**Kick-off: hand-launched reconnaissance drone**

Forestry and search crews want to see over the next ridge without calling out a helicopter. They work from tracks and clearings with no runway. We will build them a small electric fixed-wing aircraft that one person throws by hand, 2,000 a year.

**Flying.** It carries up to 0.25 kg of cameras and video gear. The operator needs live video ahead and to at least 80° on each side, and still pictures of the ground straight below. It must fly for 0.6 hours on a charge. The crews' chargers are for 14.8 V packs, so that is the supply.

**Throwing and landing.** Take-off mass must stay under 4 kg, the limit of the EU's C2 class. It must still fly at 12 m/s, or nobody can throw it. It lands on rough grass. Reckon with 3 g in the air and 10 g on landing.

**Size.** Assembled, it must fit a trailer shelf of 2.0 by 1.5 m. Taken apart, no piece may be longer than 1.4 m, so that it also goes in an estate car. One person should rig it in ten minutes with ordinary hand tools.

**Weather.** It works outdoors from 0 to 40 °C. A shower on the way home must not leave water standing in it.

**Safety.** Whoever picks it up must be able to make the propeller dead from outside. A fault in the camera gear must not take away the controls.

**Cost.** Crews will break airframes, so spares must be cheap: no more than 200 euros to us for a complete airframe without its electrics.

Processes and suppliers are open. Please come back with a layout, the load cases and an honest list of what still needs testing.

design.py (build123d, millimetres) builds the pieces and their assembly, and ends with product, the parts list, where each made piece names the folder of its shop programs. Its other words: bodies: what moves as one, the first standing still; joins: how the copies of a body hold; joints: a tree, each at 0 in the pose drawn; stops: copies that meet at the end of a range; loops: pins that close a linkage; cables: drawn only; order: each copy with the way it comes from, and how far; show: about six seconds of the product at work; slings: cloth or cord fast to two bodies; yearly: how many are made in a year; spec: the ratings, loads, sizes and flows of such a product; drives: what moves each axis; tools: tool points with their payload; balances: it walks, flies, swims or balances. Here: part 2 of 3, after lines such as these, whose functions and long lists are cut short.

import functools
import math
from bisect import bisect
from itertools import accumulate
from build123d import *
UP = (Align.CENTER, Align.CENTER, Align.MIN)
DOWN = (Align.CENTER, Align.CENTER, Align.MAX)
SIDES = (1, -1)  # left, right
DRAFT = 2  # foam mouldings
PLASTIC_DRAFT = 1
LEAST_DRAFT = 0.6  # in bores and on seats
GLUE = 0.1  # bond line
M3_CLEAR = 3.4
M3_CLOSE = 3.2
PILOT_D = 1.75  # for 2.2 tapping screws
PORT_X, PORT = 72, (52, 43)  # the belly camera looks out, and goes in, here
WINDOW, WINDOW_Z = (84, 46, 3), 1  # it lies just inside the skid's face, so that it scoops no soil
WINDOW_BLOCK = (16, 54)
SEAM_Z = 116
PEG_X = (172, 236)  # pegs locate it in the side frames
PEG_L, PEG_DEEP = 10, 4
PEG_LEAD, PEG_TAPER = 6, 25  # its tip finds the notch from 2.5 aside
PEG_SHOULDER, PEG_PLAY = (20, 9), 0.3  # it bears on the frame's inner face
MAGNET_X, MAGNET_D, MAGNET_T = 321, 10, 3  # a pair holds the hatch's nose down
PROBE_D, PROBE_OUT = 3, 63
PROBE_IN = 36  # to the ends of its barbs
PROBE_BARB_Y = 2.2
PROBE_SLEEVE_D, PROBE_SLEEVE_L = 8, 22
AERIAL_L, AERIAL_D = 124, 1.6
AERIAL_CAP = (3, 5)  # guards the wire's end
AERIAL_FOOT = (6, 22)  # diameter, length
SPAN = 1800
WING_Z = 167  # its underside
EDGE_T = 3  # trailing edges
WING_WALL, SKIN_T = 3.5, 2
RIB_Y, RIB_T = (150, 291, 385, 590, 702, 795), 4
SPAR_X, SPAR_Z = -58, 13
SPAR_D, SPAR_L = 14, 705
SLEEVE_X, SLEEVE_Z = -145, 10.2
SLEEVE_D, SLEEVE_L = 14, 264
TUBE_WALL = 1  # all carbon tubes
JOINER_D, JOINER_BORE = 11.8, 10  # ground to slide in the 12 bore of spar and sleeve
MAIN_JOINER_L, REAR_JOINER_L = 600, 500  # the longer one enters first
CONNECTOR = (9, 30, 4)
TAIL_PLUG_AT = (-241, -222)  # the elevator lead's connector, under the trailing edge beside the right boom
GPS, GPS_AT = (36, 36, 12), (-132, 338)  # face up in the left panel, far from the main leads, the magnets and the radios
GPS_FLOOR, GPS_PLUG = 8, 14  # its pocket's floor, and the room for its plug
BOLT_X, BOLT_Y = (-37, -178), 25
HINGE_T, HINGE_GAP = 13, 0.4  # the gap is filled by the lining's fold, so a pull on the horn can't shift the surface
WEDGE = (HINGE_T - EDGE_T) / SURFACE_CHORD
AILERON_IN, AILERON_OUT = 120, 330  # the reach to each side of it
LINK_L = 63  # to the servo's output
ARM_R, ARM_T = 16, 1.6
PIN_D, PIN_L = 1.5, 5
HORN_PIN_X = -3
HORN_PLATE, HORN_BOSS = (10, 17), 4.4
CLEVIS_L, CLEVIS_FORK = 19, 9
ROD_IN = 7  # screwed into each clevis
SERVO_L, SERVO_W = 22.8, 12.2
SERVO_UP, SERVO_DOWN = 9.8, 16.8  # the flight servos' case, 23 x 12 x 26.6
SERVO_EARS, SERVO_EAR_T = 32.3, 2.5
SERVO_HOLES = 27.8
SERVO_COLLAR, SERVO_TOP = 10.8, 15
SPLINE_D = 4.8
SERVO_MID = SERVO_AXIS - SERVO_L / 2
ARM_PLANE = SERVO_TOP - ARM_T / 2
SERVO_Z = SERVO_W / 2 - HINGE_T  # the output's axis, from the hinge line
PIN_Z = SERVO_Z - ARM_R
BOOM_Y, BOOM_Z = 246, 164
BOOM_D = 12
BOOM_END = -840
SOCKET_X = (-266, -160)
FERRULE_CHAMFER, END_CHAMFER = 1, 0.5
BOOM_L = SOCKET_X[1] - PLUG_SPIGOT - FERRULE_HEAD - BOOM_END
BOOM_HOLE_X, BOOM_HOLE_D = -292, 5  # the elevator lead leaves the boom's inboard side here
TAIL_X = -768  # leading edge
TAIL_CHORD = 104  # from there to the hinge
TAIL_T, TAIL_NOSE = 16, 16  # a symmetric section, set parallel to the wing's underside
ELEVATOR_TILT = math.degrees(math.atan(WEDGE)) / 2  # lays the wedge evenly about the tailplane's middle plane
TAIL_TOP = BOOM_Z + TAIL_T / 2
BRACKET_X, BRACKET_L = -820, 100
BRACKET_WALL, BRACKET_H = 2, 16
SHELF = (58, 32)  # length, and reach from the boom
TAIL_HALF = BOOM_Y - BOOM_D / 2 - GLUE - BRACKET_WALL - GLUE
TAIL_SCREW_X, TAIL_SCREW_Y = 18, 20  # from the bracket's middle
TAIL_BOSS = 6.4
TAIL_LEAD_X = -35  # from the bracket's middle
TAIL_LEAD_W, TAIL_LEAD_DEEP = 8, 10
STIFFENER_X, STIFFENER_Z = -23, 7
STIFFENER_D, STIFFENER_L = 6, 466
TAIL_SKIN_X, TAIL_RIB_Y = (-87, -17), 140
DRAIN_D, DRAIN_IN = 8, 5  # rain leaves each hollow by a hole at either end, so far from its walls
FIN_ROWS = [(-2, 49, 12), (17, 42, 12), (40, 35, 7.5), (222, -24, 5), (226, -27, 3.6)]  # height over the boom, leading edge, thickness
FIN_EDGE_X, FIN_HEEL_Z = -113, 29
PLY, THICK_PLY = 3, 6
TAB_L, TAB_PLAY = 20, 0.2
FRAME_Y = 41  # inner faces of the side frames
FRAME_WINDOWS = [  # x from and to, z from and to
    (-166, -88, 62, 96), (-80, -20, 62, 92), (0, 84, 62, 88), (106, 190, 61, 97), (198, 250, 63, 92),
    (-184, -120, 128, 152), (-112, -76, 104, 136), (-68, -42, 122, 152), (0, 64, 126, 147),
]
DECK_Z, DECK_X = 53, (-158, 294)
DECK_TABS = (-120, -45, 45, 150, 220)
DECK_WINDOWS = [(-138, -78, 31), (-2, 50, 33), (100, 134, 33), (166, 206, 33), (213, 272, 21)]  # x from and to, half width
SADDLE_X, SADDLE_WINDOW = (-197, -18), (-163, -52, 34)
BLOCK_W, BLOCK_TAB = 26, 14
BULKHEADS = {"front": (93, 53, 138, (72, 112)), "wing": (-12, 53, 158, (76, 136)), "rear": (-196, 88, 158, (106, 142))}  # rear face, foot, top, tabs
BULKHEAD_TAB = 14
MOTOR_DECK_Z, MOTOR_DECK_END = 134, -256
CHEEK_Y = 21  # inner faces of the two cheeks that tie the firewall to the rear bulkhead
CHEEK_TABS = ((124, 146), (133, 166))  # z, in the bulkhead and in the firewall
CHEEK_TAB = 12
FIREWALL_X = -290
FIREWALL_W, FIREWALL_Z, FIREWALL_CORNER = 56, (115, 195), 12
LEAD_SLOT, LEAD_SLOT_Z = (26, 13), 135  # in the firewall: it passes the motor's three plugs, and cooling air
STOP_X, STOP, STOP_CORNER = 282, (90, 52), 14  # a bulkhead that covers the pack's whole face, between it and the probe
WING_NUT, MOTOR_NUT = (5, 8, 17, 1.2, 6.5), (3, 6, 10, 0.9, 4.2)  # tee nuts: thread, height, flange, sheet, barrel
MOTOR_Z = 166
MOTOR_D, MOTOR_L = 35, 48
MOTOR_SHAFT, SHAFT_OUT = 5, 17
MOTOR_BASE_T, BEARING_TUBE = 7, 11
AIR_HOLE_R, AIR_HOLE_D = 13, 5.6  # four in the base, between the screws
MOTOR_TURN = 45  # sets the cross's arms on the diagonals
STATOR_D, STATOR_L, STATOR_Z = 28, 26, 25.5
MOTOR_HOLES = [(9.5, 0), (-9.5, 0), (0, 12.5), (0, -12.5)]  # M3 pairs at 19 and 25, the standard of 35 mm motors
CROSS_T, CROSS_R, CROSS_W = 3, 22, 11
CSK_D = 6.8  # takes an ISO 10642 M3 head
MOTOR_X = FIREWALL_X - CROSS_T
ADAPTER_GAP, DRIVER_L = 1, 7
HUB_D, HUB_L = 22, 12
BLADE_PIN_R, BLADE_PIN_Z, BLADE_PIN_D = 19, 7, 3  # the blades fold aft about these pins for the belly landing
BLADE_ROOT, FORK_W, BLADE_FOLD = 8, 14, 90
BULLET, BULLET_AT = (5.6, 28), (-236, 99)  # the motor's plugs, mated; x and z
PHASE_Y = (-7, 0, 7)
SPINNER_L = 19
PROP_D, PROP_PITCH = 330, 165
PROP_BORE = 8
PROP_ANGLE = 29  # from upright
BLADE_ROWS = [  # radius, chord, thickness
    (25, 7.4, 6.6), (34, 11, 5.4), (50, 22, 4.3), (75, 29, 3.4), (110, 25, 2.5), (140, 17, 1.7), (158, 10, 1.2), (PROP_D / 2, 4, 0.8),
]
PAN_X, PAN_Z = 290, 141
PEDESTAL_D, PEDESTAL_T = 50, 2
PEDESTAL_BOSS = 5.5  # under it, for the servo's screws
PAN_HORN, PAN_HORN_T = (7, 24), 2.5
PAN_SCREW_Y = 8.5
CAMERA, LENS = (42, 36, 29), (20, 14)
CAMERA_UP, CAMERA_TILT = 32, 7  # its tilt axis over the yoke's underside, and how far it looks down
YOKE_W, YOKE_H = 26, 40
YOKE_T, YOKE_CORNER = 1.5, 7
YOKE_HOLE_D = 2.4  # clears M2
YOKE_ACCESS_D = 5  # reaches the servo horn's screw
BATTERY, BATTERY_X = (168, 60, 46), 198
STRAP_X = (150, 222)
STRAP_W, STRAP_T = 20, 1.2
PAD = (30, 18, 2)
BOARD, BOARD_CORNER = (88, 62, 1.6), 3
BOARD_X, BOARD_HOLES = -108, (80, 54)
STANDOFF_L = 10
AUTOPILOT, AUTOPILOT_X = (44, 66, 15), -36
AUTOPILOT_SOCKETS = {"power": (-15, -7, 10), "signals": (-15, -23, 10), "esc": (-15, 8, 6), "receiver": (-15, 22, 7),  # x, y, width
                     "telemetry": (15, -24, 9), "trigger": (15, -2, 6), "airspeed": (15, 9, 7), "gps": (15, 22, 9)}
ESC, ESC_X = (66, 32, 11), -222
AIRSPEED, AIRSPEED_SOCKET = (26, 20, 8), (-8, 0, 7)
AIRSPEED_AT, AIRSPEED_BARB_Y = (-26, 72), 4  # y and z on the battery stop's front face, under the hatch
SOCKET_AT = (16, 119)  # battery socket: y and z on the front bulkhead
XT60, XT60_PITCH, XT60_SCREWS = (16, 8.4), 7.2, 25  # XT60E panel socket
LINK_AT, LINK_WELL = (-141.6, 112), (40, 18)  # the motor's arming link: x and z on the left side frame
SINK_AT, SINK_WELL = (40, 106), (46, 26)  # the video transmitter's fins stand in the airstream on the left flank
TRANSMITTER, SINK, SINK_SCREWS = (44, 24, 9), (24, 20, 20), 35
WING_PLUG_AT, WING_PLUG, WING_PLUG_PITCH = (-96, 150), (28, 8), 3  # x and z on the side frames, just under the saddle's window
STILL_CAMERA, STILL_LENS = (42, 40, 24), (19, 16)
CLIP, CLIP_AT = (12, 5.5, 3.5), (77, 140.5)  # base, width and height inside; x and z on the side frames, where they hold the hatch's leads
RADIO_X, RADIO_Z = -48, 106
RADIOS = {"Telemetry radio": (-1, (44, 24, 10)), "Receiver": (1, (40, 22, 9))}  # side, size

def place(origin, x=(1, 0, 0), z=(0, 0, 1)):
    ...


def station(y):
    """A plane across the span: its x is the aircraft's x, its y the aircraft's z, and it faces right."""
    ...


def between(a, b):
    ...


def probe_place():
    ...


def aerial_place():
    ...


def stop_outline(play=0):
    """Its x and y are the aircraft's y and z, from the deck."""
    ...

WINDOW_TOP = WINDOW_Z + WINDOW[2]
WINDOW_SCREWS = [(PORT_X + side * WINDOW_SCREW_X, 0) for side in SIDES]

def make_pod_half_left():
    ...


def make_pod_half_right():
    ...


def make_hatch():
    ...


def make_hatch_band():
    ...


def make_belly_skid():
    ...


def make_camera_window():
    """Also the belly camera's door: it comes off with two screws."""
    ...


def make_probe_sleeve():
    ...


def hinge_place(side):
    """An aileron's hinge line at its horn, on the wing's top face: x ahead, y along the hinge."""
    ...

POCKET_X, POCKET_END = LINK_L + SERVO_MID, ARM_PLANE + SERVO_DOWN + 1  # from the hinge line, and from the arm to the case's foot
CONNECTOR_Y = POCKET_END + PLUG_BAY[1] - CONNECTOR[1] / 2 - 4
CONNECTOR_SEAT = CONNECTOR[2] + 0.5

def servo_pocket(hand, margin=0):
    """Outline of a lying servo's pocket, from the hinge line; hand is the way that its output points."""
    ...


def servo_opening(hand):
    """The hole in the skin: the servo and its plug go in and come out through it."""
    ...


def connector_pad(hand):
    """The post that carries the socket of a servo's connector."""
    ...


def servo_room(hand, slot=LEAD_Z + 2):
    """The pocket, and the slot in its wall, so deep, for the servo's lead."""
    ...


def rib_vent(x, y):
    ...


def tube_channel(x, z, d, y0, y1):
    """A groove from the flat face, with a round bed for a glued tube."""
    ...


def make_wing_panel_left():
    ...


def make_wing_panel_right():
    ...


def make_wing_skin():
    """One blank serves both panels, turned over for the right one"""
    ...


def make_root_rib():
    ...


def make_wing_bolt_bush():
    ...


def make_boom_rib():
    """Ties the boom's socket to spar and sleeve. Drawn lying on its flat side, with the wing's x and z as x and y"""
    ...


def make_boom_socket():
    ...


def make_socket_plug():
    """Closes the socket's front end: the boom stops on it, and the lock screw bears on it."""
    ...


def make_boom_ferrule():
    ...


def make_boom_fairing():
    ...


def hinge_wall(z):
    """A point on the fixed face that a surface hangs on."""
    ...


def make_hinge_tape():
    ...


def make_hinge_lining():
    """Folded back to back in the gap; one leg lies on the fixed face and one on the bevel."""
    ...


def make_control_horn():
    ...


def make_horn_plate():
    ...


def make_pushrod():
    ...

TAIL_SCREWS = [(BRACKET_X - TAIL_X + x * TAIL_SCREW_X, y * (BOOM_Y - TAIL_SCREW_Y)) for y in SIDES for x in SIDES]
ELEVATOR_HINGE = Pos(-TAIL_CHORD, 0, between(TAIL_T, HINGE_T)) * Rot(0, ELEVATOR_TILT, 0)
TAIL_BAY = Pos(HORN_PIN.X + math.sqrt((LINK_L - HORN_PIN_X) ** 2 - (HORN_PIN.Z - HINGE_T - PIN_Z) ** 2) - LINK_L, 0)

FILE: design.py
def make_tailplane():
    """Drawn like the wing, on the face that has the skin; it flies with that face up."""
    middle, taper_x = BRACKET_X - TAIL_X, -TAIL_CHORD + (TAIL_T - HINGE_T) / 2 / math.tan(math.radians(ELEVATOR_TILT))
    bays_x = (TAIL_SKIN_X[0] + 4, STIFFENER_X - STIFFENER_D / 2 - 4)
    rear = [(ELEVATOR_HINGE * Pos(hinge_wall(z).X, 0, z)).position for z in (HINGE_GAP / 2 * WEDGE, -HINGE_T)]
    with BuildPart() as tail:
        with BuildSketch(station(0)):
            with BuildLine():
                for z in (0, TAIL_T):
                    Bezier((0, TAIL_T / 2), (-0.2, between(z, TAIL_T / 2)), (-6, z), (-TAIL_NOSE, z))
                Polyline((-TAIL_NOSE, TAIL_T), (taper_x, TAIL_T), *[(p.X, p.Z) for p in rear], (taper_x, 0), (-TAIL_NOSE, 0))
            make_face()
        extrude(amount=TAIL_HALF, both=True)
        with BuildPart(mode=Mode.SUBTRACT):  # hollows between the ribs
            with BuildSketch():
                with Locations((between(*bays_x), 0)):
                    RectangleRounded(bays_x[1] - bays_x[0], 2 * (BOOM_Y - SHELF[1] - 5), 4)
                with Locations(*[(0, side * TAIL_RIB_Y) for side in SIDES]):
                    Rectangle(2 * TAIL_CHORD, RIB_T, mode=Mode.SUBTRACT)
                add(TAIL_BAY * servo_pocket(-1, 5), mode=Mode.SUBTRACT)
            extrude(amount=TAIL_T - WING_WALL, taper=DRAFT)
            add(TAIL_BAY * connector_pad(-1), mode=Mode.SUBTRACT)
        with Locations((between(*TAIL_SKIN_X), 0, 0)):
            Box(TAIL_SKIN_X[1] - TAIL_SKIN_X[0] + 0.6, SPAN, SKIN_T, align=UP, mode=Mode.SUBTRACT)
        add(tube_channel(STIFFENER_X, STIFFENER_Z, STIFFENER_D, -BOOM_Y, BOOM_Y), mode=Mode.SUBTRACT)
        add(TAIL_BAY * servo_room(-1, SERVO_W), mode=Mode.SUBTRACT)  # the slot reaches the pocket's floor, and drains it
        add(rib_vent(middle, -TAIL_RIB_Y), mode=Mode.SUBTRACT)
        drains_y = (TAIL_RIB_Y - RIB_T / 2 - DRAIN_IN, TAIL_RIB_Y + RIB_T / 2 + DRAIN_IN, BOOM_Y - SHELF[1] - 5 - DRAIN_IN)
        with Locations(*[(bays_x[0] + DRAIN_IN, side * y) for side in SIDES for y in drains_y]):
            Cylinder(DRAIN_D / 2, 3 * TAIL_T, mode=Mode.SUBTRACT)
        with Locations((middle, TAIL_RIB_Y, 0), (middle + TAIL_LEAD_X + TAIL_LEAD_W / 2, TAIL_HALF - 25, 0)):  # the lead's way to the right boom
            Box(TAIL_LEAD_W, 56, TAIL_LEAD_DEEP, align=UP, mode=Mode.SUBTRACT)
        with Locations(*[(middle, side * BOOM_Y, TAIL_T - BRACKET_WALL) for side in SIDES]):  # seats of the brackets' shelves
            Box(SHELF[0] + 1, 2 * SHELF[1] + 1, TAIL_T, align=UP, mode=Mode.SUBTRACT)
        with Locations(*TAIL_SCREWS):
            Cylinder(TAIL_BOSS / 2 + GLUE, 3 * TAIL_T, mode=Mode.SUBTRACT)
    return tail.part


def make_tail_skin():
    with BuildPart() as skin:
        with BuildSketch():
            with Locations((between(*TAIL_SKIN_X), 0)):
                Rectangle(TAIL_SKIN_X[1] - TAIL_SKIN_X[0], 2 * TAIL_HALF)
            add(TAIL_BAY * servo_opening(-1), mode=Mode.SUBTRACT)
            with Locations(*TAIL_SCREWS):
                Circle(TAIL_BOSS / 2 + GLUE, mode=Mode.SUBTRACT)
        extrude(amount=SKIN_T)
    return skin.part


def make_tail_bracket():
    """A trough for the boom, whose walls hold the fin, and a shelf for the tailplane; alike fore and aft, so it serves both sides."""
    inner, foot = BOOM_D / 2 + GLUE, -TAIL_T / 2
    outer, lean = inner + BRACKET_WALL, BRACKET_H * math.tan(math.radians(LEAST_DRAFT))
    bosses = [(side * TAIL_SCREW_X, TAIL_SCREW_Y) for side in SIDES]
    with BuildPart() as bracket:
        with BuildSketch(Plane.YZ):
            with BuildLine():
                Polyline((-outer, 0), (-outer + lean, BRACKET_H), (-inner - lean, BRACKET_H), (-inner, 0))
                ThreePointArc((-inner, 0), (0, -inner), (inner, 0))
                Polyline((inner, 0), (inner + lean, BRACKET_H), (outer - 1.5 * lean, BRACKET_H), (outer, foot), (0, foot))
                RadiusArc((0, foot), (-outer, 0), outer)
            make_face()
        extrude(amount=BRACKET_L / 2, both=True)
        with BuildSketch(Plane.XY.offset(foot)):
            with Locations((0, between(inner, SHELF[1]))):
                Rectangle(SHELF[0], SHELF[1] - inner)
            fillet(vertices().group_by(Axis.Y)[-1], 4)
        extrude(amount=BRACKET_WALL)
        with BuildSketch(Plane.XY.offset(foot + BRACKET_WALL)):
            with Locations(*bosses):
                Circle(TAIL_BOSS / 2)
        extrude(amount=TAIL_T - BRACKET_WALL, taper=LEAST_DRAFT)
        with BuildSketch(Plane.XY.offset(-foot)):  # pilots for 2.9 tapping screws
            with Locations(*bosses):
                Circle(2.45 / 2)
        extrude(amount=-TAIL_T, taper=LEAST_DRAFT, mode=Mode.SUBTRACT)
        with BuildSketch(Plane.YZ):  # cores out the corner under the shelf
            Polygon((inner - 2.6, foot), (inner + 1, foot), (inner + 0.7, foot + 2.3), (inner - 0.5, foot + 2.3), align=None)
        extrude(amount=BRACKET_L / 2 - 2, both=True, mode=Mode.SUBTRACT)
        with BuildSketch(station(0)):  # draft on the ends
            with Locations((0, foot)):
                Trapezoid(BRACKET_L, BRACKET_H - foot, 90 - PLASTIC_DRAFT, align=(Align.CENTER, Align.MIN))
        extrude(amount=SHELF[1], both=True, mode=Mode.INTERSECT)
        with BuildSketch(station(2)):  # notches for the elevator servo's lead
            with Locations(*[(side * TAIL_LEAD_X, BRACKET_H / 2 - 1) for side in SIDES]):
                Trapezoid(TAIL_LEAD_W + 1, BRACKET_H + 4, 90 - 2 * PLASTIC_DRAFT, rotation=180)
        extrude(amount=-outer, mode=Mode.SUBTRACT)
    return bracket.part


def fin_section(z, front, thick):
    flat_end = FIN_EDGE_X + 0.38 * (front - FIN_EDGE_X)
    with BuildSketch(Plane.XY.offset(z)) as section:
        with BuildLine():
            for side in SIDES:
                Bezier((front, 0), (front - 0.1, side * 0.35 * thick), (front - 7, side * thick / 2), (front - 18, side * thick / 2))
                Polyline((front - 18, side * thick / 2), (flat_end, side * thick / 2), (FIN_EDGE_X, side * EDGE_T / 2))
            Line((FIN_EDGE_X, -EDGE_T / 2), (FIN_EDGE_X, EDGE_T / 2))
        make_face()
    return section.sketch.face()


def make_fin():
    heel = -BRACKET_L / 2 - 0.5
    with BuildPart() as fin:
        loft([fin_section(*row) for row in FIN_ROWS], ruled=True)
        with BuildSketch(station(0)):  # the foot stands on the boom; behind the bracket the heel sweeps up
            Polygon((60, BOOM_D / 2), (heel, BOOM_D / 2), (heel, -1), (heel - 5, -1), (FIN_EDGE_X - 2, FIN_HEEL_Z + 1), (FIN_EDGE_X - 2, -10), (60, -10), align=None)
        extrude(amount=BOOM_D, both=True, mode=Mode.SUBTRACT)
    return fin.part


# ---------------------------------------------------------------- plywood frame

BLOCK_Z = WING_Z - PLY - THICK_PLY
BOARD_SCREWS = [(BOARD_X + x * BOARD_HOLES[0] / 2, y * BOARD_HOLES[1] / 2) for x in SIDES for y in SIDES]
CROSS_SCREWS = [(x * CROSS_R * math.cos(math.pi / 4), y * CROSS_R * math.sin(math.pi / 4)) for x in SIDES for y in SIDES]


def socket_cutout():
    """For an XT60E panel socket."""
    with BuildSketch() as cutout:
        RectangleRounded(XT60[0] + 2.8, XT60[1] + 2.8, 1)
        with Locations(*[(side * XT60_SCREWS / 2, 0) for side in SIDES]):
            Circle(M3_CLOSE / 2)
    return cutout.sketch


def make_side_frame():
    """Its x and y are the aircraft's x and z."""
    low, rim = DECK_Z - 10, SEAM_Z - 0.5
    with BuildPart() as frame:
        with BuildSketch():
            Polygon((-202, 86), (-162, low), (234, low), (258, 62), (258, rim), (135, rim), (72, 154), (-2, 162), (-16, WING_Z), (-202, WING_Z), align=None)
            fillet(vertices(), 6)
            for x0, x1, z0, z1 in FRAME_WINDOWS:
                with Locations((between(x0, x1), between(z0, z1))):
                    RectangleRounded(x1 - x0, z1 - z0, 9, mode=Mode.SUBTRACT)
            with Locations(*[(x, DECK_Z - PLY / 2) for x in DECK_TABS]):
                Rectangle(TAB_L + TAB_PLAY, PLY + TAB_PLAY, mode=Mode.SUBTRACT)
            with Locations(*[(x + PLY / 2, z) for x, _, _, tabs in BULKHEADS.values() for z in tabs]):
                Rectangle(PLY + TAB_PLAY, BULKHEAD_TAB + TAB_PLAY, mode=Mode.SUBTRACT)
            with Locations(*[(x, BLOCK_Z + THICK_PLY / 2) for x in BOLT_X]):
                Rectangle(BLOCK_TAB + TAB_PLAY, THICK_PLY + TAB_PLAY, mode=Mode.SUBTRACT)
            with Locations(*[(x, SEAM_Z) for x in PEG_X]):
                Rectangle(PEG_L + 2 * PEG_PLAY, 2 * (PEG_DEEP + PEG_LEAD + 1), mode=Mode.SUBTRACT)
                Trapezoid(PEG_L + 5, 4, 60, rotation=180, align=(Align.CENTER, Align.MIN), mode=Mode.SUBTRACT)  # its mouth is flared
            add(Pos(*LINK_AT) * socket_cutout(), mode=Mode.SUBTRACT)
            with Locations(SINK_AT):
                RectangleRounded(SINK[0] + 1, SINK[1] + 1, 1, mode=Mode.SUBTRACT)
                with Locations(*[(side * SINK_SCREWS / 2, 0) for side in SIDES]):
                    Circle(M3_CLEAR / 2, mode=Mode.SUBTRACT)
        extrude(amount=PLY)
    return frame.part


def make_deck():
    rear, front = DECK_X
    with BuildPart() as deck:
        with BuildSketch():
            Polygon((rear, -FRAME_Y), (250, -FRAME_Y), (front, -27), (front, 27), (250, FRAME_Y), (rear, FRAME_Y), align=None)
            with Locations(*[(x, 0) for x in DECK_TABS]):
                Rectangle(TAB_L, 2 * (FRAME_Y + PLY))
            for x0, x1, half in DECK_WINDOWS:
                with Locations((between(x0, x1), 0)):
                    RectangleRounded(x1 - x0, 2 * half, 9, mode=Mode.SUBTRACT)
            with Locations(*[(x, side * (BATTERY[1] / 2 + 1.3)) for x in STRAP_X for side in SIDES]):
                RectangleRounded(STRAP_W + 3, 3, 0.6, mode=Mode.SUBTRACT)
            with Locations((STOP_X + THICK_PLY / 2, 0)):
                Rectangle(THICK_PLY + TAB_PLAY, TAB_L + TAB_PLAY, mode=Mode.SUBTRACT)
            with Locations(*BOARD_SCREWS):
                Circle(M3_CLEAR / 2, mode=Mode.SUBTRACT)
        extrude(amount=PLY)
    return deck.part


def bulkhead_outline(name, windows, width=2 * FRAME_Y - 16):
    """Its x and y are the aircraft's y and z; windows: z from and to."""
    _, foot, top, tabs = BULKHEADS[name]
    with BuildSketch() as outline:
        with Locations((0, between(foot, top))):
            Rectangle(2 * FRAME_Y, top - foot)
        with Locations(*[(0, z) for z in tabs]):
            Rectangle(2 * (FRAME_Y + PLY), BULKHEAD_TAB)
        for z0, z1 in windows:
            with Locations((0, between(z0, z1))):
                RectangleRounded(width, z1 - z0, 4, mode=Mode.SUBTRACT)
    return outline.sketch


def make_front_bulkhead():
    with BuildPart() as bulkhead:
        with BuildSketch():
            add(bulkhead_outline("front", [(59, 104)]))
            add(Pos(*SOCKET_AT) * socket_cutout(), mode=Mode.SUBTRACT)
        extrude(amount=PLY)
    return bulkhead.part


def make_wing_bulkhead():
    with BuildPart() as bulkhead:
        extrude(bulkhead_outline("wing", [(73, 149)]), amount=PLY)
    return bulkhead.part


def cheek_mortises(heights, width=PLY + TAB_PLAY):
    with BuildSketch() as mortises:
        with Locations(*[(side * (CHEEK_Y + (width - TAB_PLAY) / 2), z) for side in SIDES for z in heights]):
            Rectangle(width, CHEEK_TAB + TAB_PLAY)
    return mortises.sketch


def make_rear_bulkhead():
    with BuildPart() as bulkhead:
        with BuildSketch():
            add(bulkhead_outline("rear", [(94, 126), (MOTOR_DECK_Z, 152)], ESC[1] + 2))
            add(cheek_mortises(CHEEK_TABS[0]), mode=Mode.SUBTRACT)
        extrude(amount=PLY)
    return bulkhead.part


def make_wing_saddle():
    x0, x1, half = SADDLE_WINDOW
    with BuildPart() as saddle:
        with BuildSketch():
            with Locations((between(*SADDLE_X), 0)):
                Rectangle(SADDLE_X[1] - SADDLE_X[0], 2 * FRAME_Y)
            with Locations((between(x0, x1), 0)):
                RectangleRounded(x1 - x0, 2 * half, 5, mode=Mode.SUBTRACT)
            with Locations(*[(x, side * BOLT_Y) for x in BOLT_X for side in SIDES]):
                Circle(7 / 2, mode=Mode.SUBTRACT)
        extrude(amount=PLY)
    return saddle.part


def tee_nut_seat(nut):
    """The barrel's hole and a slit for each prong, so that the nut doesn't split the plies."""
    _, _, flange, t, barrel = nut
    with BuildSketch() as seat:
        Circle(barrel / 2 + GLUE / 2)
        with PolarLocations(0, 4):
            with Locations((flange / 4, t / 2)):
                Rectangle(flange / 2 - 0.4, t + GLUE)
    return seat.sketch


def make_bolt_block():
    with BuildPart() as block:
        with BuildSketch():
            Rectangle(BLOCK_W, 2 * FRAME_Y)
            Rectangle(BLOCK_TAB, 2 * (FRAME_Y + PLY))
            with Locations(*[(0, side * BOLT_Y) for side in SIDES]):
                add(tee_nut_seat(WING_NUT), mode=Mode.SUBTRACT)
        extrude(amount=THICK_PLY)
    return block.part


def make_window_block():
    with BuildPart() as block:
        with BuildSketch():
            Rectangle(*WINDOW_BLOCK)
            add(mirror(tee_nut_seat(MOTOR_NUT), Plane.XZ, mode=Mode.PRIVATE), mode=Mode.SUBTRACT)
        extrude(amount=THICK_PLY)
    return block.part


MOTOR_DECK_X = between(BULKHEADS["rear"][0], MOTOR_DECK_END)


def make_motor_deck():
    with BuildPart() as deck:
        with BuildSketch():
            Rectangle(BULKHEADS["rear"][0] - MOTOR_DECK_END, 2 * CHEEK_Y)
            Rectangle(TAB_L, 2 * (CHEEK_Y + PLY))
        extrude(amount=PLY)
    return deck.part


def make_motor_cheek():
    """Its x and y are the aircraft's x and z."""
    front, rear = BULKHEADS["rear"][0], FIREWALL_X + THICK_PLY
    with BuildPart() as cheek:
        with BuildSketch():
            Polygon((front, 114), (front, 156), (-258, 162), (-275, 184), (rear, 184), (rear, 123), align=None)
            for x, length, heights in ((front, 2 * PLY, CHEEK_TABS[0]), (rear, 2 * THICK_PLY, CHEEK_TABS[1])):
                with Locations(*[(x, z) for z in heights]):
                    Rectangle(length, CHEEK_TAB)
            with Locations((MOTOR_DECK_X, MOTOR_DECK_Z - PLY / 2)):
                Rectangle(TAB_L + TAB_PLAY, PLY + TAB_PLAY, mode=Mode.SUBTRACT)
        extrude(amount=PLY)
    return cheek.part


def make_firewall():
    """Its origin lies on the motor's axis."""
    with BuildPart() as firewall:
        with BuildSketch():
            with Locations((0, between(*FIREWALL_Z) - MOTOR_Z)):
                RectangleRounded(FIREWALL_W, FIREWALL_Z[1] - FIREWALL_Z[0], FIREWALL_CORNER)
            Circle(4, mode=Mode.SUBTRACT)
            with PolarLocations(AIR_HOLE_R, 4):  # in line with the motor's air holes
                Circle(4.5, mode=Mode.SUBTRACT)
            with Locations(*CROSS_SCREWS):
                add(mirror(tee_nut_seat(MOTOR_NUT), Plane.XZ, mode=Mode.PRIVATE), mode=Mode.SUBTRACT)
            with Locations((0, LEAD_SLOT_Z - MOTOR_Z)):
                RectangleRounded(*LEAD_SLOT, 4, mode=Mode.SUBTRACT)
            add(cheek_mortises([z - MOTOR_Z for z in CHEEK_TABS[1]], FIREWALL_W / 2), mode=Mode.SUBTRACT)  # open to the edges
        extrude(amount=THICK_PLY)
    return firewall.part


def make_battery_stop():
    with BuildPart() as stop:
        with BuildSketch():
            add(stop_outline())
            Rectangle(TAB_L, 2 * PLY)
        extrude(amount=THICK_PLY)
    return stop.part


def make_mounting_pad():
    with BuildPart() as pad:
        with BuildSketch():
            RectangleRounded(*PAD[:2], 3)
        extrude(amount=PAD[2])
    return pad.part


def make_power_board():
    with BuildPart() as board:
        with BuildSketch():
            RectangleRounded(*BOARD[:2], BOARD_CORNER)
            with GridLocations(*BOARD_HOLES, 2, 2):
                Circle(M3_CLOSE / 2, mode=Mode.SUBTRACT)
        extrude(amount=BOARD[2])
    return board.part


# ---------------------------------------------------------------- motor and camera mounts


def make_motor_cross():
    """Its arms lie on the motor's screws, and leave the air holes between them open."""
    with BuildPart() as cross:
        with BuildSketch():
            for turn in (0, 90):
                SlotCenterToCenter(2 * CROSS_R, CROSS_W, rotation=turn)
            fillet(vertices().group_by(SortBy.DISTANCE)[0], 3)
            Circle(3.5, mode=Mode.SUBTRACT)
            with PolarLocations(CROSS_R, 4):
                Circle(M3_CLEAR / 2, mode=Mode.SUBTRACT)
        extrude(amount=CROSS_T)
        with Locations(*[Location((x, y, 0), (180, 0, 0)) for x, y in MOTOR_HOLES]):
            CounterSinkHole(M3_CLEAR / 2, CSK_D / 2, counter_sink_angle=90)
    return cross.part


PAN_EARS = [(SERVO_MID + side * SERVO_HOLES / 2, 0) for side in SIDES]


def make_camera_pedestal():
    with BuildPart() as pedestal:
        with BuildSketch(Plane.XY.offset(-PEDESTAL_T)):
            Circle(PEDESTAL_D / 2)
        extrude(amount=PEDESTAL_T, taper=3 * PLASTIC_DRAFT)
        with BuildSketch(Plane.XY.offset(-PEDESTAL_T)):
            with Locations(*PAN_EARS):
                Circle(HORN_BOSS / 2)
        extrude(amount=-PEDESTAL_BOSS, taper=LEAST_DRAFT)
        fillet(pedestal.edges().filter_by(GeomType.CIRCLE).filter_by_position(Axis.Z, -PEDESTAL_T, -PEDESTAL_T).filter_by(lambda e: e.radius < HORN_BOSS), 0.6)
        with Locations(*PAN_EARS):
            Cylinder(PILOT_D / 2, 20, mode=Mode.SUBTRACT)
        with Locations((SERVO_MID, 0, 0)):
            Box(SERVO_L + 0.5, SERVO_W + 0.5, 20, mode=Mode.SUBTRACT)
    return pedestal.part


def make_camera_yoke():
    inner = CAMERA[1] / 2
    with BuildPart() as yoke:
        with BuildSketch(Plane.YZ):
            RectangleRounded(2 * (inner + YOKE_T), 4 * CAMERA_UP, 2 * YOKE_T, align=(Align.CENTER, Align.MIN))
            with Locations((0, YOKE_T)):
                RectangleRounded(2 * inner, 4 * CAMERA_UP, YOKE_T, align=(Align.CENTER, Align.MIN), mode=Mode.SUBTRACT)
        extrude(amount=YOKE_W / 2, both=True)
        with BuildSketch(station(0)):
            RectangleRounded(YOKE_W, 2 * YOKE_H, YOKE_CORNER)
            with Locations((0, CAMERA_UP)):
                Circle(YOKE_HOLE_D / 2, mode=Mode.SUBTRACT)
        extrude(amount=2 * inner, both=True, mode=Mode.INTERSECT)
        Cylinder(YOKE_ACCESS_D / 2, 10, mode=Mode.SUBTRACT)
        with Locations(*[(0, side * PAN_SCREW_Y) for side in SIDES]):
            Cylinder(YOKE_HOLE_D / 2, 10, mode=Mode.SUBTRACT)
    return yoke.part


# ---------------------------------------------------------------- bought: drives


def make_carbon_tube(d, length):
    with BuildPart() as tube:
        Cylinder(d / 2, length, align=UP)
        Hole(d / 2 - TUBE_WALL)
    return tube.part


def make_boom():
    with BuildPart() as boom:
        add(make_carbon_tube(BOOM_D, BOOM_L))
        with Locations(place((BOOM_D / 2, 0, BOOM_HOLE_X - BOOM_END), (0, 0, 1), (1, 0, 0))):
            Hole(BOOM_HOLE_D / 2, BOOM_D / 2)
    return boom.part


def make_joiner(length):
    with BuildPart() as joiner:
        Cylinder(JOINER_D / 2, length, align=UP)
        chamfer(joiner.edges().filter_by(GeomType.CIRCLE), END_CHAMFER)
        Hole(JOINER_BORE / 2)
    return joiner.part


def make_motor_base():
    with BuildPart() as base:
        Cylinder(MOTOR_D / 2 - 0.5, MOTOR_BASE_T, align=UP)
        with PolarLocations(AIR_HOLE_R, 4, 45):
            Cylinder(AIR_HOLE_D / 2, 3 * MOTOR_BASE_T, mode=Mode.SUBTRACT)  # air holes
        with Locations(*MOTOR_HOLES):
            Cylinder(3 / 2, 3 * MOTOR_BASE_T, mode=Mode.SUBTRACT)
        Cylinder(BEARING_TUBE / 2, MOTOR_L - 4.5, align=UP)  # holds the two ball bearings
        Hole(MOTOR_SHAFT / 2 + 0.05)
    return base.part


def make_motor_windings():
    with BuildPart() as stator:
        with Locations((0, 0, STATOR_Z)):
            Cylinder(STATOR_D / 2, STATOR_L)
            Cylinder(STATOR_D / 2 - 1.5, STATOR_L + 8)
            Cylinder(BEARING_TUBE / 2, MOTOR_L, mode=Mode.SUBTRACT)
            with PolarLocations(STATOR_D * 0.42, 12):
                Box(STATOR_D * 0.3, 1.2, MOTOR_L, mode=Mode.SUBTRACT)  # between the coils
    return stator.part


def make_motor_bell():
    with BuildPart() as bell:
        with Locations((0, 0, MOTOR_L)):
            Cylinder(MOTOR_D / 2, MOTOR_L - MOTOR_BASE_T - 0.5, align=DOWN)
        chamfer(bell.edges().sort_by(Axis.Z)[-1], 2.5)
        Cylinder(STATOR_D / 2 + 0.25, MOTOR_L - 4, align=UP, mode=Mode.SUBTRACT)
        with PolarLocations(10.2, 6):
            Cylinder(3, 3 * MOTOR_L, mode=Mode.SUBTRACT)  # air holes
        with Locations((0, 0, 0.5)):
            Cylinder(MOTOR_SHAFT / 2, MOTOR_L + SHAFT_OUT - 0.5, align=UP)
    return bell.part


def make_collet_adapter():
    with BuildPart() as adapter:
        Cone(7, HUB_D / 2, DRIVER_L - 2, align=UP)
        with Locations((0, 0, DRIVER_L)):
            Cylinder(HUB_D / 2, 2, align=DOWN)
            Cylinder(PROP_BORE / 2, 2 * HUB_L, align=UP)
        Cylinder(MOTOR_SHAFT / 2, SHAFT_OUT, align=UP, mode=Mode.SUBTRACT)
        Box(0.6, PROP_BORE, DRIVER_L - 2, align=UP, mode=Mode.SUBTRACT)  # the collet's slit
    return adapter.part


def make_spinner_nut():
    with BuildPart() as nut:
        with BuildSketch(station(0)):
            with BuildLine():
                Bezier((HUB_D / 2 - 1, 0), (HUB_D / 2 - 1, 9), (5, SPINNER_L - 1), (0, SPINNER_L))
                Polyline((0, SPINNER_L), (0, 0), (HUB_D / 2 - 1, 0))
            make_face()
        revolve(axis=Axis.Z)
        Cylinder(PROP_BORE / 2, HUB_L + 1, align=UP, mode=Mode.SUBTRACT)
        with Locations(Location((0, 0, HUB_L + 3), (90, 0, 0))):
            Cylinder(1.2, HUB_D, mode=Mode.SUBTRACT)  # for a tommy bar
    return nut.part


def make_propeller_hub():
    """Two forks: a blade stops on its fork's floor when it is spread, and on its end wall when it is folded."""
    stop = BLADE_ROOT / 2 + 0.05
    with BuildPart() as hub:
        Cylinder(HUB_D / 2, HUB_L, align=UP)
        Box(2 * BLADE_PIN_R + 10, FORK_W, HUB_L, align=UP)
        chamfer(hub.edges().filter_by(Axis.Y).group_by(Axis.Z)[-1], 2)
        with PolarLocations(BLADE_PIN_R - stop, 2):
            with Locations((0, 0, BLADE_PIN_Z - stop)):
                Box(20, BLADE_ROOT + 0.3, HUB_L, align=(Align.MIN, Align.CENTER, Align.MIN), mode=Mode.SUBTRACT)
        with PolarLocations(BLADE_PIN_R, 2):
            with Locations(Location((0, 0, BLADE_PIN_Z), (90, 0, 0))):
                Cylinder(BLADE_PIN_D / 2 + 1.2, FORK_W + 3)  # the pin's head and its nut
                Cylinder(BLADE_PIN_D / 2 + 1.3, BLADE_ROOT + 0.3, mode=Mode.SUBTRACT)
                Cylinder(BLADE_PIN_D / 2, FORK_W)
        Hole(PROP_BORE / 2 + 0.03)
    return hub.part


def make_propeller_blade():
    """Its pin lies along y through the origin."""
    with BuildPart() as blade:
        for r, width, thick in BLADE_ROWS:
            with BuildSketch(Plane.YZ.offset(r - BLADE_PIN_R)):
                Ellipse(width / 2, thick / 2, rotation=min(math.degrees(math.atan2(PROP_PITCH, 2 * math.pi * r)), 36))
        loft()
        with BuildSketch(station(0)):
            Circle(BLADE_ROOT / 2)
            Rectangle(BLADE_ROOT, BLADE_ROOT, align=(Align.MIN, Align.CENTER))
            Circle(BLADE_PIN_D / 2 + 0.05, mode=Mode.SUBTRACT)
        extrude(amount=BLADE_ROOT / 2, both=True)
    return blade.part


def make_servo_case(up, down):
    with BuildPart() as case:
        with Locations((SERVO_MID, 0, -down)):
            Box(SERVO_L, SERVO_W, up + down, align=UP)
        fillet(case.edges().filter_by(Axis.Z), 0.6)
        with BuildSketch():
            with Locations((SERVO_MID, 0)):
                RectangleRounded(SERVO_EARS, SERVO_W, 1)
            with Locations(*PAN_EARS):
                Circle(2.3 / 2, mode=Mode.SUBTRACT)
        extrude(amount=SERVO_EAR_T)
        Cylinder(SERVO_W / 2 - 0.3, SERVO_COLLAR, align=UP)
        with Locations((-SERVO_W / 2 - 0.5, 0, 0)):
            Cylinder(2.8, SERVO_COLLAR, align=UP)  # cover of the last gear
        with Locations((0, 0, SERVO_COLLAR)):
            Hole(SPLINE_D / 2 + 0.1, 3)
    return case.part


def servo_spline():
    """The output with the horn's hub and its screw."""
    with BuildPart() as spline:
        with Locations((0, 0, SERVO_COLLAR - 2.9)):
            Cylinder(SPLINE_D / 2, 4, align=UP)
        with Locations((0, 0, SERVO_TOP)):
            Cylinder(SPLINE_D / 2 + 1.2, SERVO_TOP - SERVO_COLLAR - 0.3, align=DOWN)
            Cylinder(1.8, 1, align=UP)
    return spline.part


def make_servo_arm():
    with BuildPart() as arm:
        add(servo_spline())
        with BuildSketch(Plane.XY.offset(SERVO_TOP)):
            Circle(3)
            with Locations((ARM_R, 0)):
                Circle(2.2)
            make_hull()
            with Locations((ARM_R, 0), (ARM_R - 3, 0), (ARM_R - 6, 0)):
                Circle(PIN_D / 2 + 0.03, mode=Mode.SUBTRACT)
        extrude(amount=-ARM_T)
    return arm.part


def make_pan_servo_horn():
    with BuildPart() as horn:
        add(servo_spline())
        with BuildSketch(Plane.XY.offset(SERVO_TOP)):
            SlotOverall(PAN_HORN[1], PAN_HORN[0], rotation=90)
            with Locations(*[(0, side * PAN_SCREW_Y) for side in SIDES]):
                Circle(2 / 2, mode=Mode.SUBTRACT)
        extrude(amount=-PAN_HORN_T)
    return horn.part


def make_clevis():
    """The pin lies along y through the origin; the rod enters from +z."""
    with BuildPart() as clevis:
        with BuildSketch(station(0)):
            with Locations((0, CLEVIS_FORK / 2)):
                SlotCenterToCenter(CLEVIS_FORK, 4.2, rotation=90)
        extrude(amount=PIN_L / 2, both=True)
        with Locations((0, 0, CLEVIS_L)):
            Cylinder(2, CLEVIS_L - CLEVIS_FORK, align=DOWN)
            Cylinder(2 / 2, ROD_IN + 1, align=DOWN, mode=Mode.SUBTRACT)
        Box(6, ARM_T + 0.3, 2 * CLEVIS_FORK, mode=Mode.SUBTRACT)
        with Locations(Rot(90, 0, 0)):
            Cylinder(PIN_D / 2 - 0.01, 2 * PIN_L, mode=Mode.SUBTRACT)
    return clevis.part


# ---------------------------------------------------------------- bought: cameras, sensors, radios and supply


def make_nose_camera():
    with BuildPart() as camera:
        Box(*CAMERA)
        fillet(camera.edges().filter_by(Axis.X), 3)
        with Locations(place((CAMERA[0] / 2, 0, 0), (0, 1, 0), (1, 0, 0))):
            Cylinder(LENS[0] / 2 - 3, LENS[1], align=UP)
            with Locations((0, 0, LENS[1])):
                Cylinder(LENS[0] / 2, LENS[1] - 4, align=DOWN)
                Cone(LENS[0] / 2 - 5, LENS[0] / 2 - 1.5, 1.5, align=DOWN, mode=Mode.SUBTRACT)
        with Locations(*[place((0, side * CAMERA[1] / 2, 0), z=(0, side, 0)) for side in SIDES]):
            Hole(2 / 2, 4)
        with Locations((-CAMERA[0] / 2, 0, 2)):
            Box(5, 9, 5)  # the lead's plug
    return camera.part


def make_belly_camera():
    with BuildPart() as camera:
        Box(*STILL_CAMERA, align=UP)
        fillet(camera.edges().filter_by(Axis.Z), 4)
        Cylinder(STILL_LENS[0] / 2, STILL_CAMERA[2] + STILL_LENS[1], align=UP)
        with Locations((-STILL_CAMERA[0] / 2, 0, 10)):
            Box(5, 24, 6)  # plugs
    return camera.part


def make_pitot_probe():
    with BuildPart() as probe:
        Cylinder(PROBE_D / 2, PROBE_OUT, align=UP)
        chamfer(probe.edges().sort_by(Axis.Z)[-1], 0.6)
        Cylinder(PROBE_D / 2, PROBE_SLEEVE_L, align=DOWN)
        with Locations((0, 0, -PROBE_SLEEVE_L)):
            Cylinder(3.6, 8, align=DOWN)
            with Locations(*[(0, side * PROBE_BARB_Y, 0) for side in SIDES]):
                Cylinder(1, PROBE_IN - PROBE_SLEEVE_L, align=DOWN)  # total and static pressure
        with Locations((0, 0, PROBE_OUT)):
            Hole(0.6, 20)
        with Locations(Location((0, 0, PROBE_OUT - 25), (90, 0, 0))):
            Cylinder(0.3, PROBE_D, mode=Mode.SUBTRACT)  # static holes
    return probe.part

def make_whip_aerial():
    with BuildPart() as aerial:
        with Locations((0, 0, 4)):
            Cylinder(AERIAL_FOOT[0] / 2, AERIAL_FOOT[1], align=DOWN)
        chamfer(aerial.edges().sort_by(Axis.Z)[-1], 1.5)
        Cylinder(AERIAL_D / 2, AERIAL_L, align=UP)
        with Locations((0, 0, AERIAL_L)):
            Cylinder(AERIAL_CAP[0] / 2, AERIAL_CAP[1], align=DOWN)
        fillet(aerial.edges().sort_by(Axis.Z)[-1], 1.2)
    return aerial.part


def make_module(size, sockets):
    """A cased module on z = 0, with its keyed sockets (x, y, width) in the top."""
    with BuildPart() as module:
        Box(*size, align=UP)
        fillet(module.edges().filter_by(Axis.Z), 2.5)
        chamfer(module.edges().group_by(Axis.Z)[-1], 0.8)
        for x, y, width in sockets:
            with Locations((x, y, size[2])):
                Box(5.4, width + 1.6, 2, align=UP)
                Box(3.8, width, 4, mode=Mode.SUBTRACT)
    return module.part


def make_autopilot():
    return make_module(AUTOPILOT, AUTOPILOT_SOCKETS.values())


def make_satellite_receiver():
    """The patch aerial lies under its top; its socket faces -y."""
    with BuildPart() as receiver:
        add(make_module(GPS, []))
        with Locations((0, -GPS[1] / 2, GPS[2] / 2)):
            Box(10.6, 4, 5.4)
            Box(9, 6, 3.8, mode=Mode.SUBTRACT)
    return receiver.part


def make_airspeed_sensor():
    with BuildPart() as sensor:
        add(make_module(AIRSPEED, [AIRSPEED_SOCKET]))
        with Locations(*[place((AIRSPEED[0] / 2, side * AIRSPEED_BARB_Y, AIRSPEED[2] / 2), (0, 1, 0), (1, 0, 0)) for side in SIDES]):
            Cylinder(1, 5, align=UP)  # hose barbs
    return sensor.part


def make_radio(size, aerial):
    """A radio module whose aerial, or its socket, stands along y."""
    with BuildPart() as radio:
        add(make_module(size, [(x * (size[0] / 2 - 5), 0, 9) for x in SIDES]))
        with Locations(place((0, size[1] / 2, size[2] / 2), z=(0, 1, 0))):
            Cylinder(3.2, 8, align=UP)  # SMA
            Cylinder(2.4, aerial, align=UP)
    return radio.part


def make_video_transmitter():
    with BuildPart() as transmitter:
        add(make_radio(TRANSMITTER, 42))
        Box(*SINK, align=DOWN)
        with Locations((0, 0, -PLY)):
            with GridLocations(0, 3.8, 1, 5):
                Box(SINK[0], 2.8, SINK[2], align=DOWN, mode=Mode.SUBTRACT)  # between the fins
        with Locations(*[(side * SINK_SCREWS / 2, 0) for side in SIDES]):
            Cylinder(3 / 2, 5, align=UP, mode=Mode.SUBTRACT)  # M3
    return transmitter.part


def make_speed_controller():
    with BuildPart() as controller:
        Box(*ESC, align=UP)
        fillet(controller.edges().filter_by(Axis.X), 2.5)
        with Locations((-4, 0, ESC[2])):
            with GridLocations(0, 4, 1, 6):
                Box(40, 2, 5, mode=Mode.SUBTRACT)  # cooling fins
    return controller.part


def make_battery():
    with BuildPart() as battery:
        Box(*BATTERY, align=UP)
        fillet(battery.edges().filter_by(Axis.X), 4)
    return battery.part


def make_battery_strap():
    height = BATTERY[2] + PLY
    with BuildPart() as strap:
        for grow, mode in ((STRAP_T, Mode.ADD), (0, Mode.SUBTRACT)):
            with BuildSketch(Plane.YZ):
                with Locations((0, height / 2)):
                    Rectangle(BATTERY[1] + 2 * grow, height + 2 * grow)
                fillet(vertices().group_by(Axis.Y)[-1], 4 + grow)
            extrude(amount=STRAP_W / 2, both=True, mode=mode)
    return strap.part


def make_battery_socket():
    """The flange lies behind z = 0, the mouth faces +z."""
    with BuildPart() as socket:
        with BuildSketch():
            SlotOverall(XT60_SCREWS + 9, XT60[1] + 5)
            with Locations(*[(side * XT60_SCREWS / 2, 0) for side in SIDES]):
                Circle(3 / 2, mode=Mode.SUBTRACT)
        extrude(amount=-4)
        with BuildSketch():
            RectangleRounded(XT60[0] + 2.4, XT60[1] + 2.4, 1)
        extrude(amount=8)
        with Locations((0, 0, 1)):
            Box(*XT60, 8, align=UP, mode=Mode.SUBTRACT)
        with Locations(*[(side * XT60_PITCH / 2, 0, 0) for side in SIDES]):
            Cylinder(2.2, 8, align=DOWN)  # solder cups
    return socket.part


def make_battery_plug():
    with BuildPart() as plug:
        Box(XT60[0] + 0.04, XT60[1] + 0.04, 7, align=UP)
        with Locations((0, 0, 7)):
            Box(XT60[0] + 1, XT60[1] + 1, 12, align=UP)
        chamfer(plug.edges().group_by(Axis.Z)[0], 0.6)
    return plug.part


def make_arming_link():
    """An XT60 plug whose two pins are bridged by a loop, by which it is pulled."""
    with BuildPart() as link:
        add(make_battery_plug())
        with Locations(Location((0, 0, 19), (90, 0, 0))):
            Torus(XT60_PITCH / 2 + 2, 2)
    return link.part


def make_motor_connector():
    with BuildPart() as connector:
        Cylinder(BULLET[0] / 2, BULLET[1])
        chamfer(connector.edges().filter_by(GeomType.CIRCLE), 1)
    return connector.part


def make_wing_connector(ways):
    """Two rows of contacts, mated; the plug, with its latch, lies toward +x."""
    width = ways / 2 * WING_PLUG_PITCH + 3
    with BuildPart() as connector:
        Box(WING_PLUG[0], width - 2, WING_PLUG[1] - 1, align=UP)
        Box(WING_PLUG[0] / 2, width, WING_PLUG[1], align=(Align.MAX, Align.CENTER, Align.MIN))
        with Locations((2, 0, WING_PLUG[1] - 1)):
            Box(14, 3.4, 3, align=UP)
    return connector.part


def make_servo_connector():
    """The plug, mated with its keyed shroud."""
    with BuildPart() as connector:
        Box(CONNECTOR[0], 0.6 * CONNECTOR[1], CONNECTOR[2], align=UP)
        chamfer(connector.edges().filter_by(Axis.Y).group_by(Axis.Z)[-1], 0.8)
        with Locations((0, 0, CONNECTOR[2] / 2)):
            Box(CONNECTOR[0] - 1.2, CONNECTOR[1], CONNECTOR[2] - 1.4)
    return connector.part


def make_cable_clip():
    base, width, height = CLIP
    with BuildPart() as clip:
        with BuildSketch(Plane.YZ):
            RectangleRounded(width + 2, height + 2, 0.9, align=(Align.CENTER, Align.MIN))
            with Locations((0, 1)):
                Rectangle(width, height, align=(Align.CENTER, Align.MIN), mode=Mode.SUBTRACT)
                Rectangle(width, 0.8, align=Align.MIN, mode=Mode.SUBTRACT)  # the leads spring in here
        extrude(amount=base / 4, both=True)
        Box(base, base, 1, align=UP)
    return clip.part


def make_magnet():
    with BuildPart() as magnet:
        Cylinder(MAGNET_D / 2, MAGNET_T, align=UP)
        chamfer(magnet.edges().filter_by(GeomType.CIRCLE), 0.15)
    return magnet.part


# ---------------------------------------------------------------- bought: fasteners


def make_nut(d, across, height):
    with BuildPart() as nut:
        with BuildSketch():
            RegularPolygon(across / 2, 6, major_radius=False)
            Circle(d / 2, mode=Mode.SUBTRACT)
        extrude(amount=height)
    return nut.part


def make_standoff():
    with BuildPart() as standoff:
        Cylinder(0.59 * 5.5, STANDOFF_L, align=UP)
        chamfer(standoff.edges().filter_by(GeomType.CIRCLE), 0.44)
        with BuildSketch():
            RegularPolygon(5.5 / 2, 6, major_radius=False, rotation=30)
        extrude(amount=STANDOFF_L, mode=Mode.INTERSECT)
        Hole(3 / 2)
    return standoff.part


def make_washer(bore, d, t):
    with BuildPart() as washer:
        Cylinder(d / 2, t, align=UP)
        Hole(bore / 2)
    return washer.part


def make_screw(d, length, head_d, head_h, crown, tip=0.12):
    """crown rounds the head's rim; tip is the point's length in diameters."""
    with BuildPart() as screw:
        Cylinder(head_d / 2, head_h, align=UP)
        fillet(screw.edges().sort_by(Axis.Z)[-1], crown)
        Cylinder(d / 2, length, align=DOWN)
        chamfer(screw.edges().sort_by(Axis.Z)[0], min(tip, 0.4) * d)
        with BuildSketch(Plane.XY.offset(head_h)):
            RegularPolygon(0.33 * d, 6, major_radius=False)
        extrude(amount=-head_h / 2, mode=Mode.SUBTRACT)
    return screw.part


def make_countersunk_screw(d, length):
    with BuildPart() as screw:
        Cone(d / 2, 1.12 * d, 0.62 * d, align=DOWN)
        Cylinder(d / 2, length, align=DOWN)
        with BuildSketch():
            RegularPolygon(0.33 * d, 6, major_radius=False)
        extrude(amount=-0.4 * d, mode=Mode.SUBTRACT)
    return screw.part


def make_pin(d, length):
    with BuildPart() as pin:
        Cylinder(d / 2, length, align=UP)
        chamfer(pin.edges().filter_by(GeomType.CIRCLE), d / 10)
    return pin.part


def make_tee_nut(d, height, flange, t, barrel):
    """The flange stands on z = 0; barrel and prongs go down into the wood."""
    r = flange / 2
    with BuildPart() as prong:
        with BuildSketch(station(0)):
            Polygon((0.6 * r, t), (r - 0.3, t), (r - 0.3, 0), (r - 0.8, -d), (0.6 * r, 0), align=None)
        extrude(amount=t)
    with BuildPart() as nut:
        Cylinder(r, t, align=UP)
        with PolarLocations(0, 4):
            add(prong.part)
        with Locations((0, 0, t)):
            Cylinder(barrel / 2, height, align=DOWN)
        Hole(d / 2)
    return nut.part


# ---------------------------------------------------------------- where things go

WING = Pos(0, 0, WING_Z)
TAIL = Pos(TAIL_X, 0, TAIL_TOP) * Rot(180, 0, 0)
LINKAGES = {  # hinge line, the like place from which the servo is set out, and the way along it that the servo's output points
    "left aileron": (WING * hinge_place(1), WING * hinge_place(1), 1),
    "right aileron": (WING * hinge_place(-1), WING * hinge_place(-1), -1),
    "elevator": (TAIL * ELEVATOR_HINGE, TAIL * TAIL_BAY * Pos(0, 0, HINGE_T), -1),
}
HINGES = [hinge for hinge, _, _ in LINKAGES.values()]
BAYS = [(bay, hand) for _, bay, hand in LINKAGES.values()]
TAPE_Y = (AILERON_OUT - AILERON_IN) / 2
TAPES = [hinge * Pos(0, y) for hinge, y in zip(HINGES, (TAPE_Y, -TAPE_Y, 0))]
MOTOR = place((MOTOR_X, 0, MOTOR_Z), (0, 1, 0), (-1, 0, 0))
CROSS = MOTOR * Rot(0, 0, MOTOR_TURN)
HUB_Z = MOTOR_L + ADAPTER_GAP + DRIVER_L
HUB = MOTOR * Pos(0, 0, HUB_Z) * Rot(0, 0, 90 + PROP_ANGLE)
BLADES = [HUB * Rot(0, 0, turn) * Pos(BLADE_PIN_R, 0, BLADE_PIN_Z) for turn in (0, 180)]
PAN = Pos(PAN_X, 0, PAN_Z)
YOKE = PAN * Pos(0, 0, SERVO_TOP)
NOSE_CAMERA = YOKE * Pos(0, 0, CAMERA_UP) * Rot(0, CAMERA_TILT, 0)
PANEL_X = BULKHEADS["front"][0]
UNDER_DECK = DECK_Z - PLY
DOWNWARD = Rot(180, 0, 0)


def across(x, y=0, z=0):
    """A piece that stands across the pod and faces ahead: its x is the aircraft's y."""
    return place((x, y, z), (0, 1, 0), (1, 0, 0))


def spanwise(x, y, z, side):
    return place((x, side * y, z), z=(0, side, 0))


def on_side_frame(x, z, side, ahead=1):
    """On a side frame's inner face, facing inboard."""
    return place((x, side * FRAME_Y, z), (ahead, 0, 0), (0, -side, 0))


def boom_place(side, x=SOCKET_X[1]):
    """z ahead along a boom, x inboard."""
    return place((x, side * BOOM_Y, BOOM_Z), (0, -side, 0), (1, 0, 0))


def servo_place(bay, hand, x=(1, 0, 0)):
    return bay * place((LINK_L, -hand * ARM_PLANE, SERVO_Z), x, (0, hand, 0))


def pin_places(hinge, bay):
    """A pushrod's pins, at the servo's arm and at the horn: y along the pin, z toward the other one."""
    arm, horn = (bay * Pos(LINK_L, 0, PIN_Z)).position, (hinge * Pos(HORN_PIN_X, 0, PIN_Z)).position
    return [place(a, Plane(hinge).y_dir.cross(b - a), b - a) for a, b in ((arm, horn), (horn, arm))]


PIN_PLACES = [at for hinge, bay, _ in LINKAGES.values() for at in pin_places(hinge, bay)]
SERVO_CONNECTORS = [bay * Pos(POCKET_X, -hand * CONNECTOR_Y, CONNECTOR_SEAT - CONNECTOR[2] - HINGE_T) for bay, hand in BAYS]
TAIL_CONNECTOR = WING * Pos(*TAIL_PLUG_AT) * Rot(180, 0, 0) * Rot(0, 0, 90)
WING_CONNECTORS = [on_side_frame(*WING_PLUG_AT, side) for side in SIDES]
BULLETS = [across(BULLET_AT[0], y, BULLET_AT[1]) for y in PHASE_Y]
BATTERY_SOCKET, ARMING_SOCKET = across(PANEL_X, *SOCKET_AT), spanwise(LINK_AT[0], FRAME_Y, LINK_AT[1], 1)
CLIPS = [on_side_frame(*CLIP_AT, side, side) for side in SIDES]
MODULE_SEATS = {  # the plywood that a module is stuck to, the module's middle on it, and its pads' places from there
    "Autopilot": ("Deck-1", Pos(AUTOPILOT_X, 0, DECK_Z), [Pos(0, side * 21) for side in SIDES]),
    "Speed controller": ("Motor deck-1", Pos(ESC_X, 0, MOTOR_DECK_Z), [Pos(x, 0) * Rot(0, 0, 90) for x in (-18, 14)]),
    "Belly camera": ("Deck-1", Pos(PORT_X, 0, UNDER_DECK) * DOWNWARD, [Pos(0, side * 10) for side in SIDES]),
    "Airspeed sensor": ("Battery stop-1", place((STOP_X + THICK_PLY, *AIRSPEED_AT), (0, 0, 1), (1, 0, 0)), [Location()]),
    **{name: (f"Side frame-{1 if side > 0 else 2}", on_side_frame(RADIO_X, RADIO_Z, side, side), [Location()]) for name, (side, _) in RADIOS.items()},
}
MODULE_PLACES = {
    **{name: at * Pos(0, 0, PAD[2]) for name, (_, at, _) in MODULE_SEATS.items()},
    "Video transmitter": on_side_frame(*SINK_AT, 1),
    "Satellite receiver": WING * Pos(*GPS_AT, GPS_FLOOR),
}
PAD_PLACES = [at * spot for _, at, spots in MODULE_SEATS.values() for spot in spots]
SQUARING_PADS = [across(BULKHEADS["wing"][0] - PAD[2], side * 17, DECK_Z + 10) for side in SIDES]  # the autopilot is pushed square against them

if __name__ == "__main__":
    side_frame, bolt_block, cheek, window_block = make_side_frame(), make_bolt_block(), make_motor_cheek(), make_window_block()
    pad, strap, magnet, clip = make_mounting_pad(), make_battery_strap(), make_magnet(), make_cable_clip()
    wing_skin, root_rib, bush, fairing = make_wing_skin(), make_root_rib(), make_wing_bolt_bush(), make_boom_fairing()
    boom_rib, socket, plug, ferrule = make_boom_rib(), make_boom_socket(), make_socket_plug(), make_boom_ferrule()
    spar, sleeve = make_carbon_tube(SPAR_D, SPAR_L), make_carbon_tube(SLEEVE_D, SLEEVE_L)
    boom, bracket, fin, blade = make_boom(), make_tail_bracket(), make_fin(), make_propeller_blade()
    tape, lining, horn, horn_plate = make_hinge_tape(), make_hinge_lining(), make_control_horn(), make_horn_plate()
    servo_case, servo_arm, pushrod, clevis = make_servo_case(SERVO_UP, SERVO_DOWN), make_servo_arm(), make_pushrod(), make_clevis()
    connector, bullet, panel_socket = make_servo_connector(), make_motor_connector(), make_battery_socket()
    wing_nut, motor_nut, pin, standoff = make_tee_nut(*WING_NUT), make_tee_nut(*MOTOR_NUT), make_pin(PIN_D, PIN_L), make_standoff()
    wing_bolt, cross_screw, countersunk_screw = make_screw(5, 25, 9.5, 3.7, 1.9), make_screw(3, 10, 5.5, 3, 0.3), make_countersunk_screw(3, 8)
    button_screw, lock_screw = make_screw(3, 6, 5.7, 1.65, 1.4), make_screw(3, 12, 5.5, 3, 0.3)
    yoke_screw, camera_screw = make_screw(2, 4, 4, 1.6, 0.8), make_screw(2, 5, 4, 1.6, 0.8)
    tapping_screw, tail_screw = make_screw(2.2, 9.5, 4.2, 1.8, 0.7, 0.4), make_screw(2.9, 9.5, 5.5, 2.4, 1, 0.4)
    washer, large_washer, clevis_nut = make_washer(3.2, 7, 0.5), make_washer(3.2, 9, 0.8), make_nut(2, 4, 1.6)
    assembly = Compound(children=[
        Location() * make_pod_half_left(),  # Pod half left-1
        Location() * make_pod_half_right(),  # Pod half right-1
        Location() * make_hatch(),  # Hatch-1
        Location() * make_hatch_band(),  # Hatch band-1
        *[Pos(MAGNET_X, 0, z) * magnet for z in (SEAM_Z - MAGNET_T, SEAM_Z)],  # Hatch magnet
        Location() * make_belly_skid(),  # Belly skid-1
        Pos(PORT_X, 0, WINDOW_Z) * make_camera_window(),  # Camera window-1
        *[Pos(x, y, WINDOW_TOP) * window_block for x, y in WINDOW_SCREWS],  # Window block
        *[Pos(x, y, WINDOW_TOP + THICK_PLY) * motor_nut for x, y in WINDOW_SCREWS],  # Window tee nut
        *[Pos(x, y, WINDOW_Z) * DOWNWARD * countersunk_screw for x, y in WINDOW_SCREWS],  # Window screw
        probe_place() * make_probe_sleeve(),  # Probe sleeve-1
        probe_place() * make_pitot_probe(),  # Pitot probe-1
        aerial_place() * make_whip_aerial(),  # Whip aerial-1
        *[station(y).location * side_frame for y in (FRAME_Y + PLY, -FRAME_Y)],  # Side frame
        Pos(0, 0, UNDER_DECK) * make_deck(),  # Deck-1
        across(PANEL_X) * make_front_bulkhead(),  # Front bulkhead-1
        across(BULKHEADS["wing"][0]) * make_wing_bulkhead(),  # Wing bulkhead-1
        across(BULKHEADS["rear"][0]) * make_rear_bulkhead(),  # Rear bulkhead-1
        Pos(0, 0, WING_Z - PLY) * make_wing_saddle(),  # Wing saddle-1
        *[Pos(x, 0, BLOCK_Z) * bolt_block for x in BOLT_X],  # Bolt block
        *[Pos(x, side * BOLT_Y, BLOCK_Z) * DOWNWARD * wing_nut for x in BOLT_X for side in SIDES],  # Wing tee nut
        Pos(MOTOR_DECK_X, 0, MOTOR_DECK_Z - PLY) * make_motor_deck(),  # Motor deck-1
        *[station(y).location * cheek for y in (CHEEK_Y + PLY, -CHEEK_Y)],  # Motor cheek
        across(FIREWALL_X, 0, MOTOR_Z) * make_firewall(),  # Firewall-1
        *[across(FIREWALL_X + THICK_PLY, y, MOTOR_Z + z) * motor_nut for y, z in CROSS_SCREWS],  # Motor tee nut
        across(STOP_X, 0, DECK_Z) * make_battery_stop(),  # Battery stop-1
        CROSS * Pos(0, 0, -CROSS_T) * make_motor_cross(),  # Motor cross-1
        *[CROSS * Pos(x, y, -CROSS_T) * DOWNWARD * countersunk_screw for x, y in MOTOR_HOLES],  # Motor screw, thread lock
        *[MOTOR * Pos(x, y, 0) * washer for x, y in CROSS_SCREWS],  # Cross washer
        *[MOTOR * Pos(x, y, 0.5) * cross_screw for x, y in CROSS_SCREWS],  # Cross screw, thread lock
        CROSS * make_motor_base(),  # Motor base-1
        CROSS * make_motor_windings(),  # Motor windings-1
        CROSS * make_motor_bell(),  # Motor bell-1
        *[at * bullet for at in BULLETS],  # Motor connector
        MOTOR * Pos(0, 0, HUB_Z - DRIVER_L) * make_collet_adapter(),  # Collet adapter-1
        HUB * make_propeller_hub(),  # Propeller hub-1
        *[at * blade for at in BLADES],  # Propeller blade
        MOTOR * Pos(0, 0, HUB_Z + HUB_L) * make_spinner_nut(),  # Spinner nut-1
        WING * make_wing_panel_left(),  # Wing panel left-1
        WING * make_wing_panel_right(),  # Wing panel right-1
        *[WING * turn * wing_skin for turn in (Location(), Pos(0, 0, SKIN_T) * DOWNWARD)],  # Wing skin
        *[WING * station(y).location * root_rib for y in (PLY, 0)],  # Root rib
        *[WING * spanwise(SPAR_X, 0, SPAR_Z, side) * spar for side in SIDES],  # Wing spar
        *[WING * spanwise(SLEEVE_X, 0, SLEEVE_Z, side) * sleeve for side in SIDES],  # Joiner sleeve
        WING * spanwise(SPAR_X, -MAIN_JOINER_L / 2, SPAR_Z, 1) * make_joiner(MAIN_JOINER_L),  # Main joiner-1
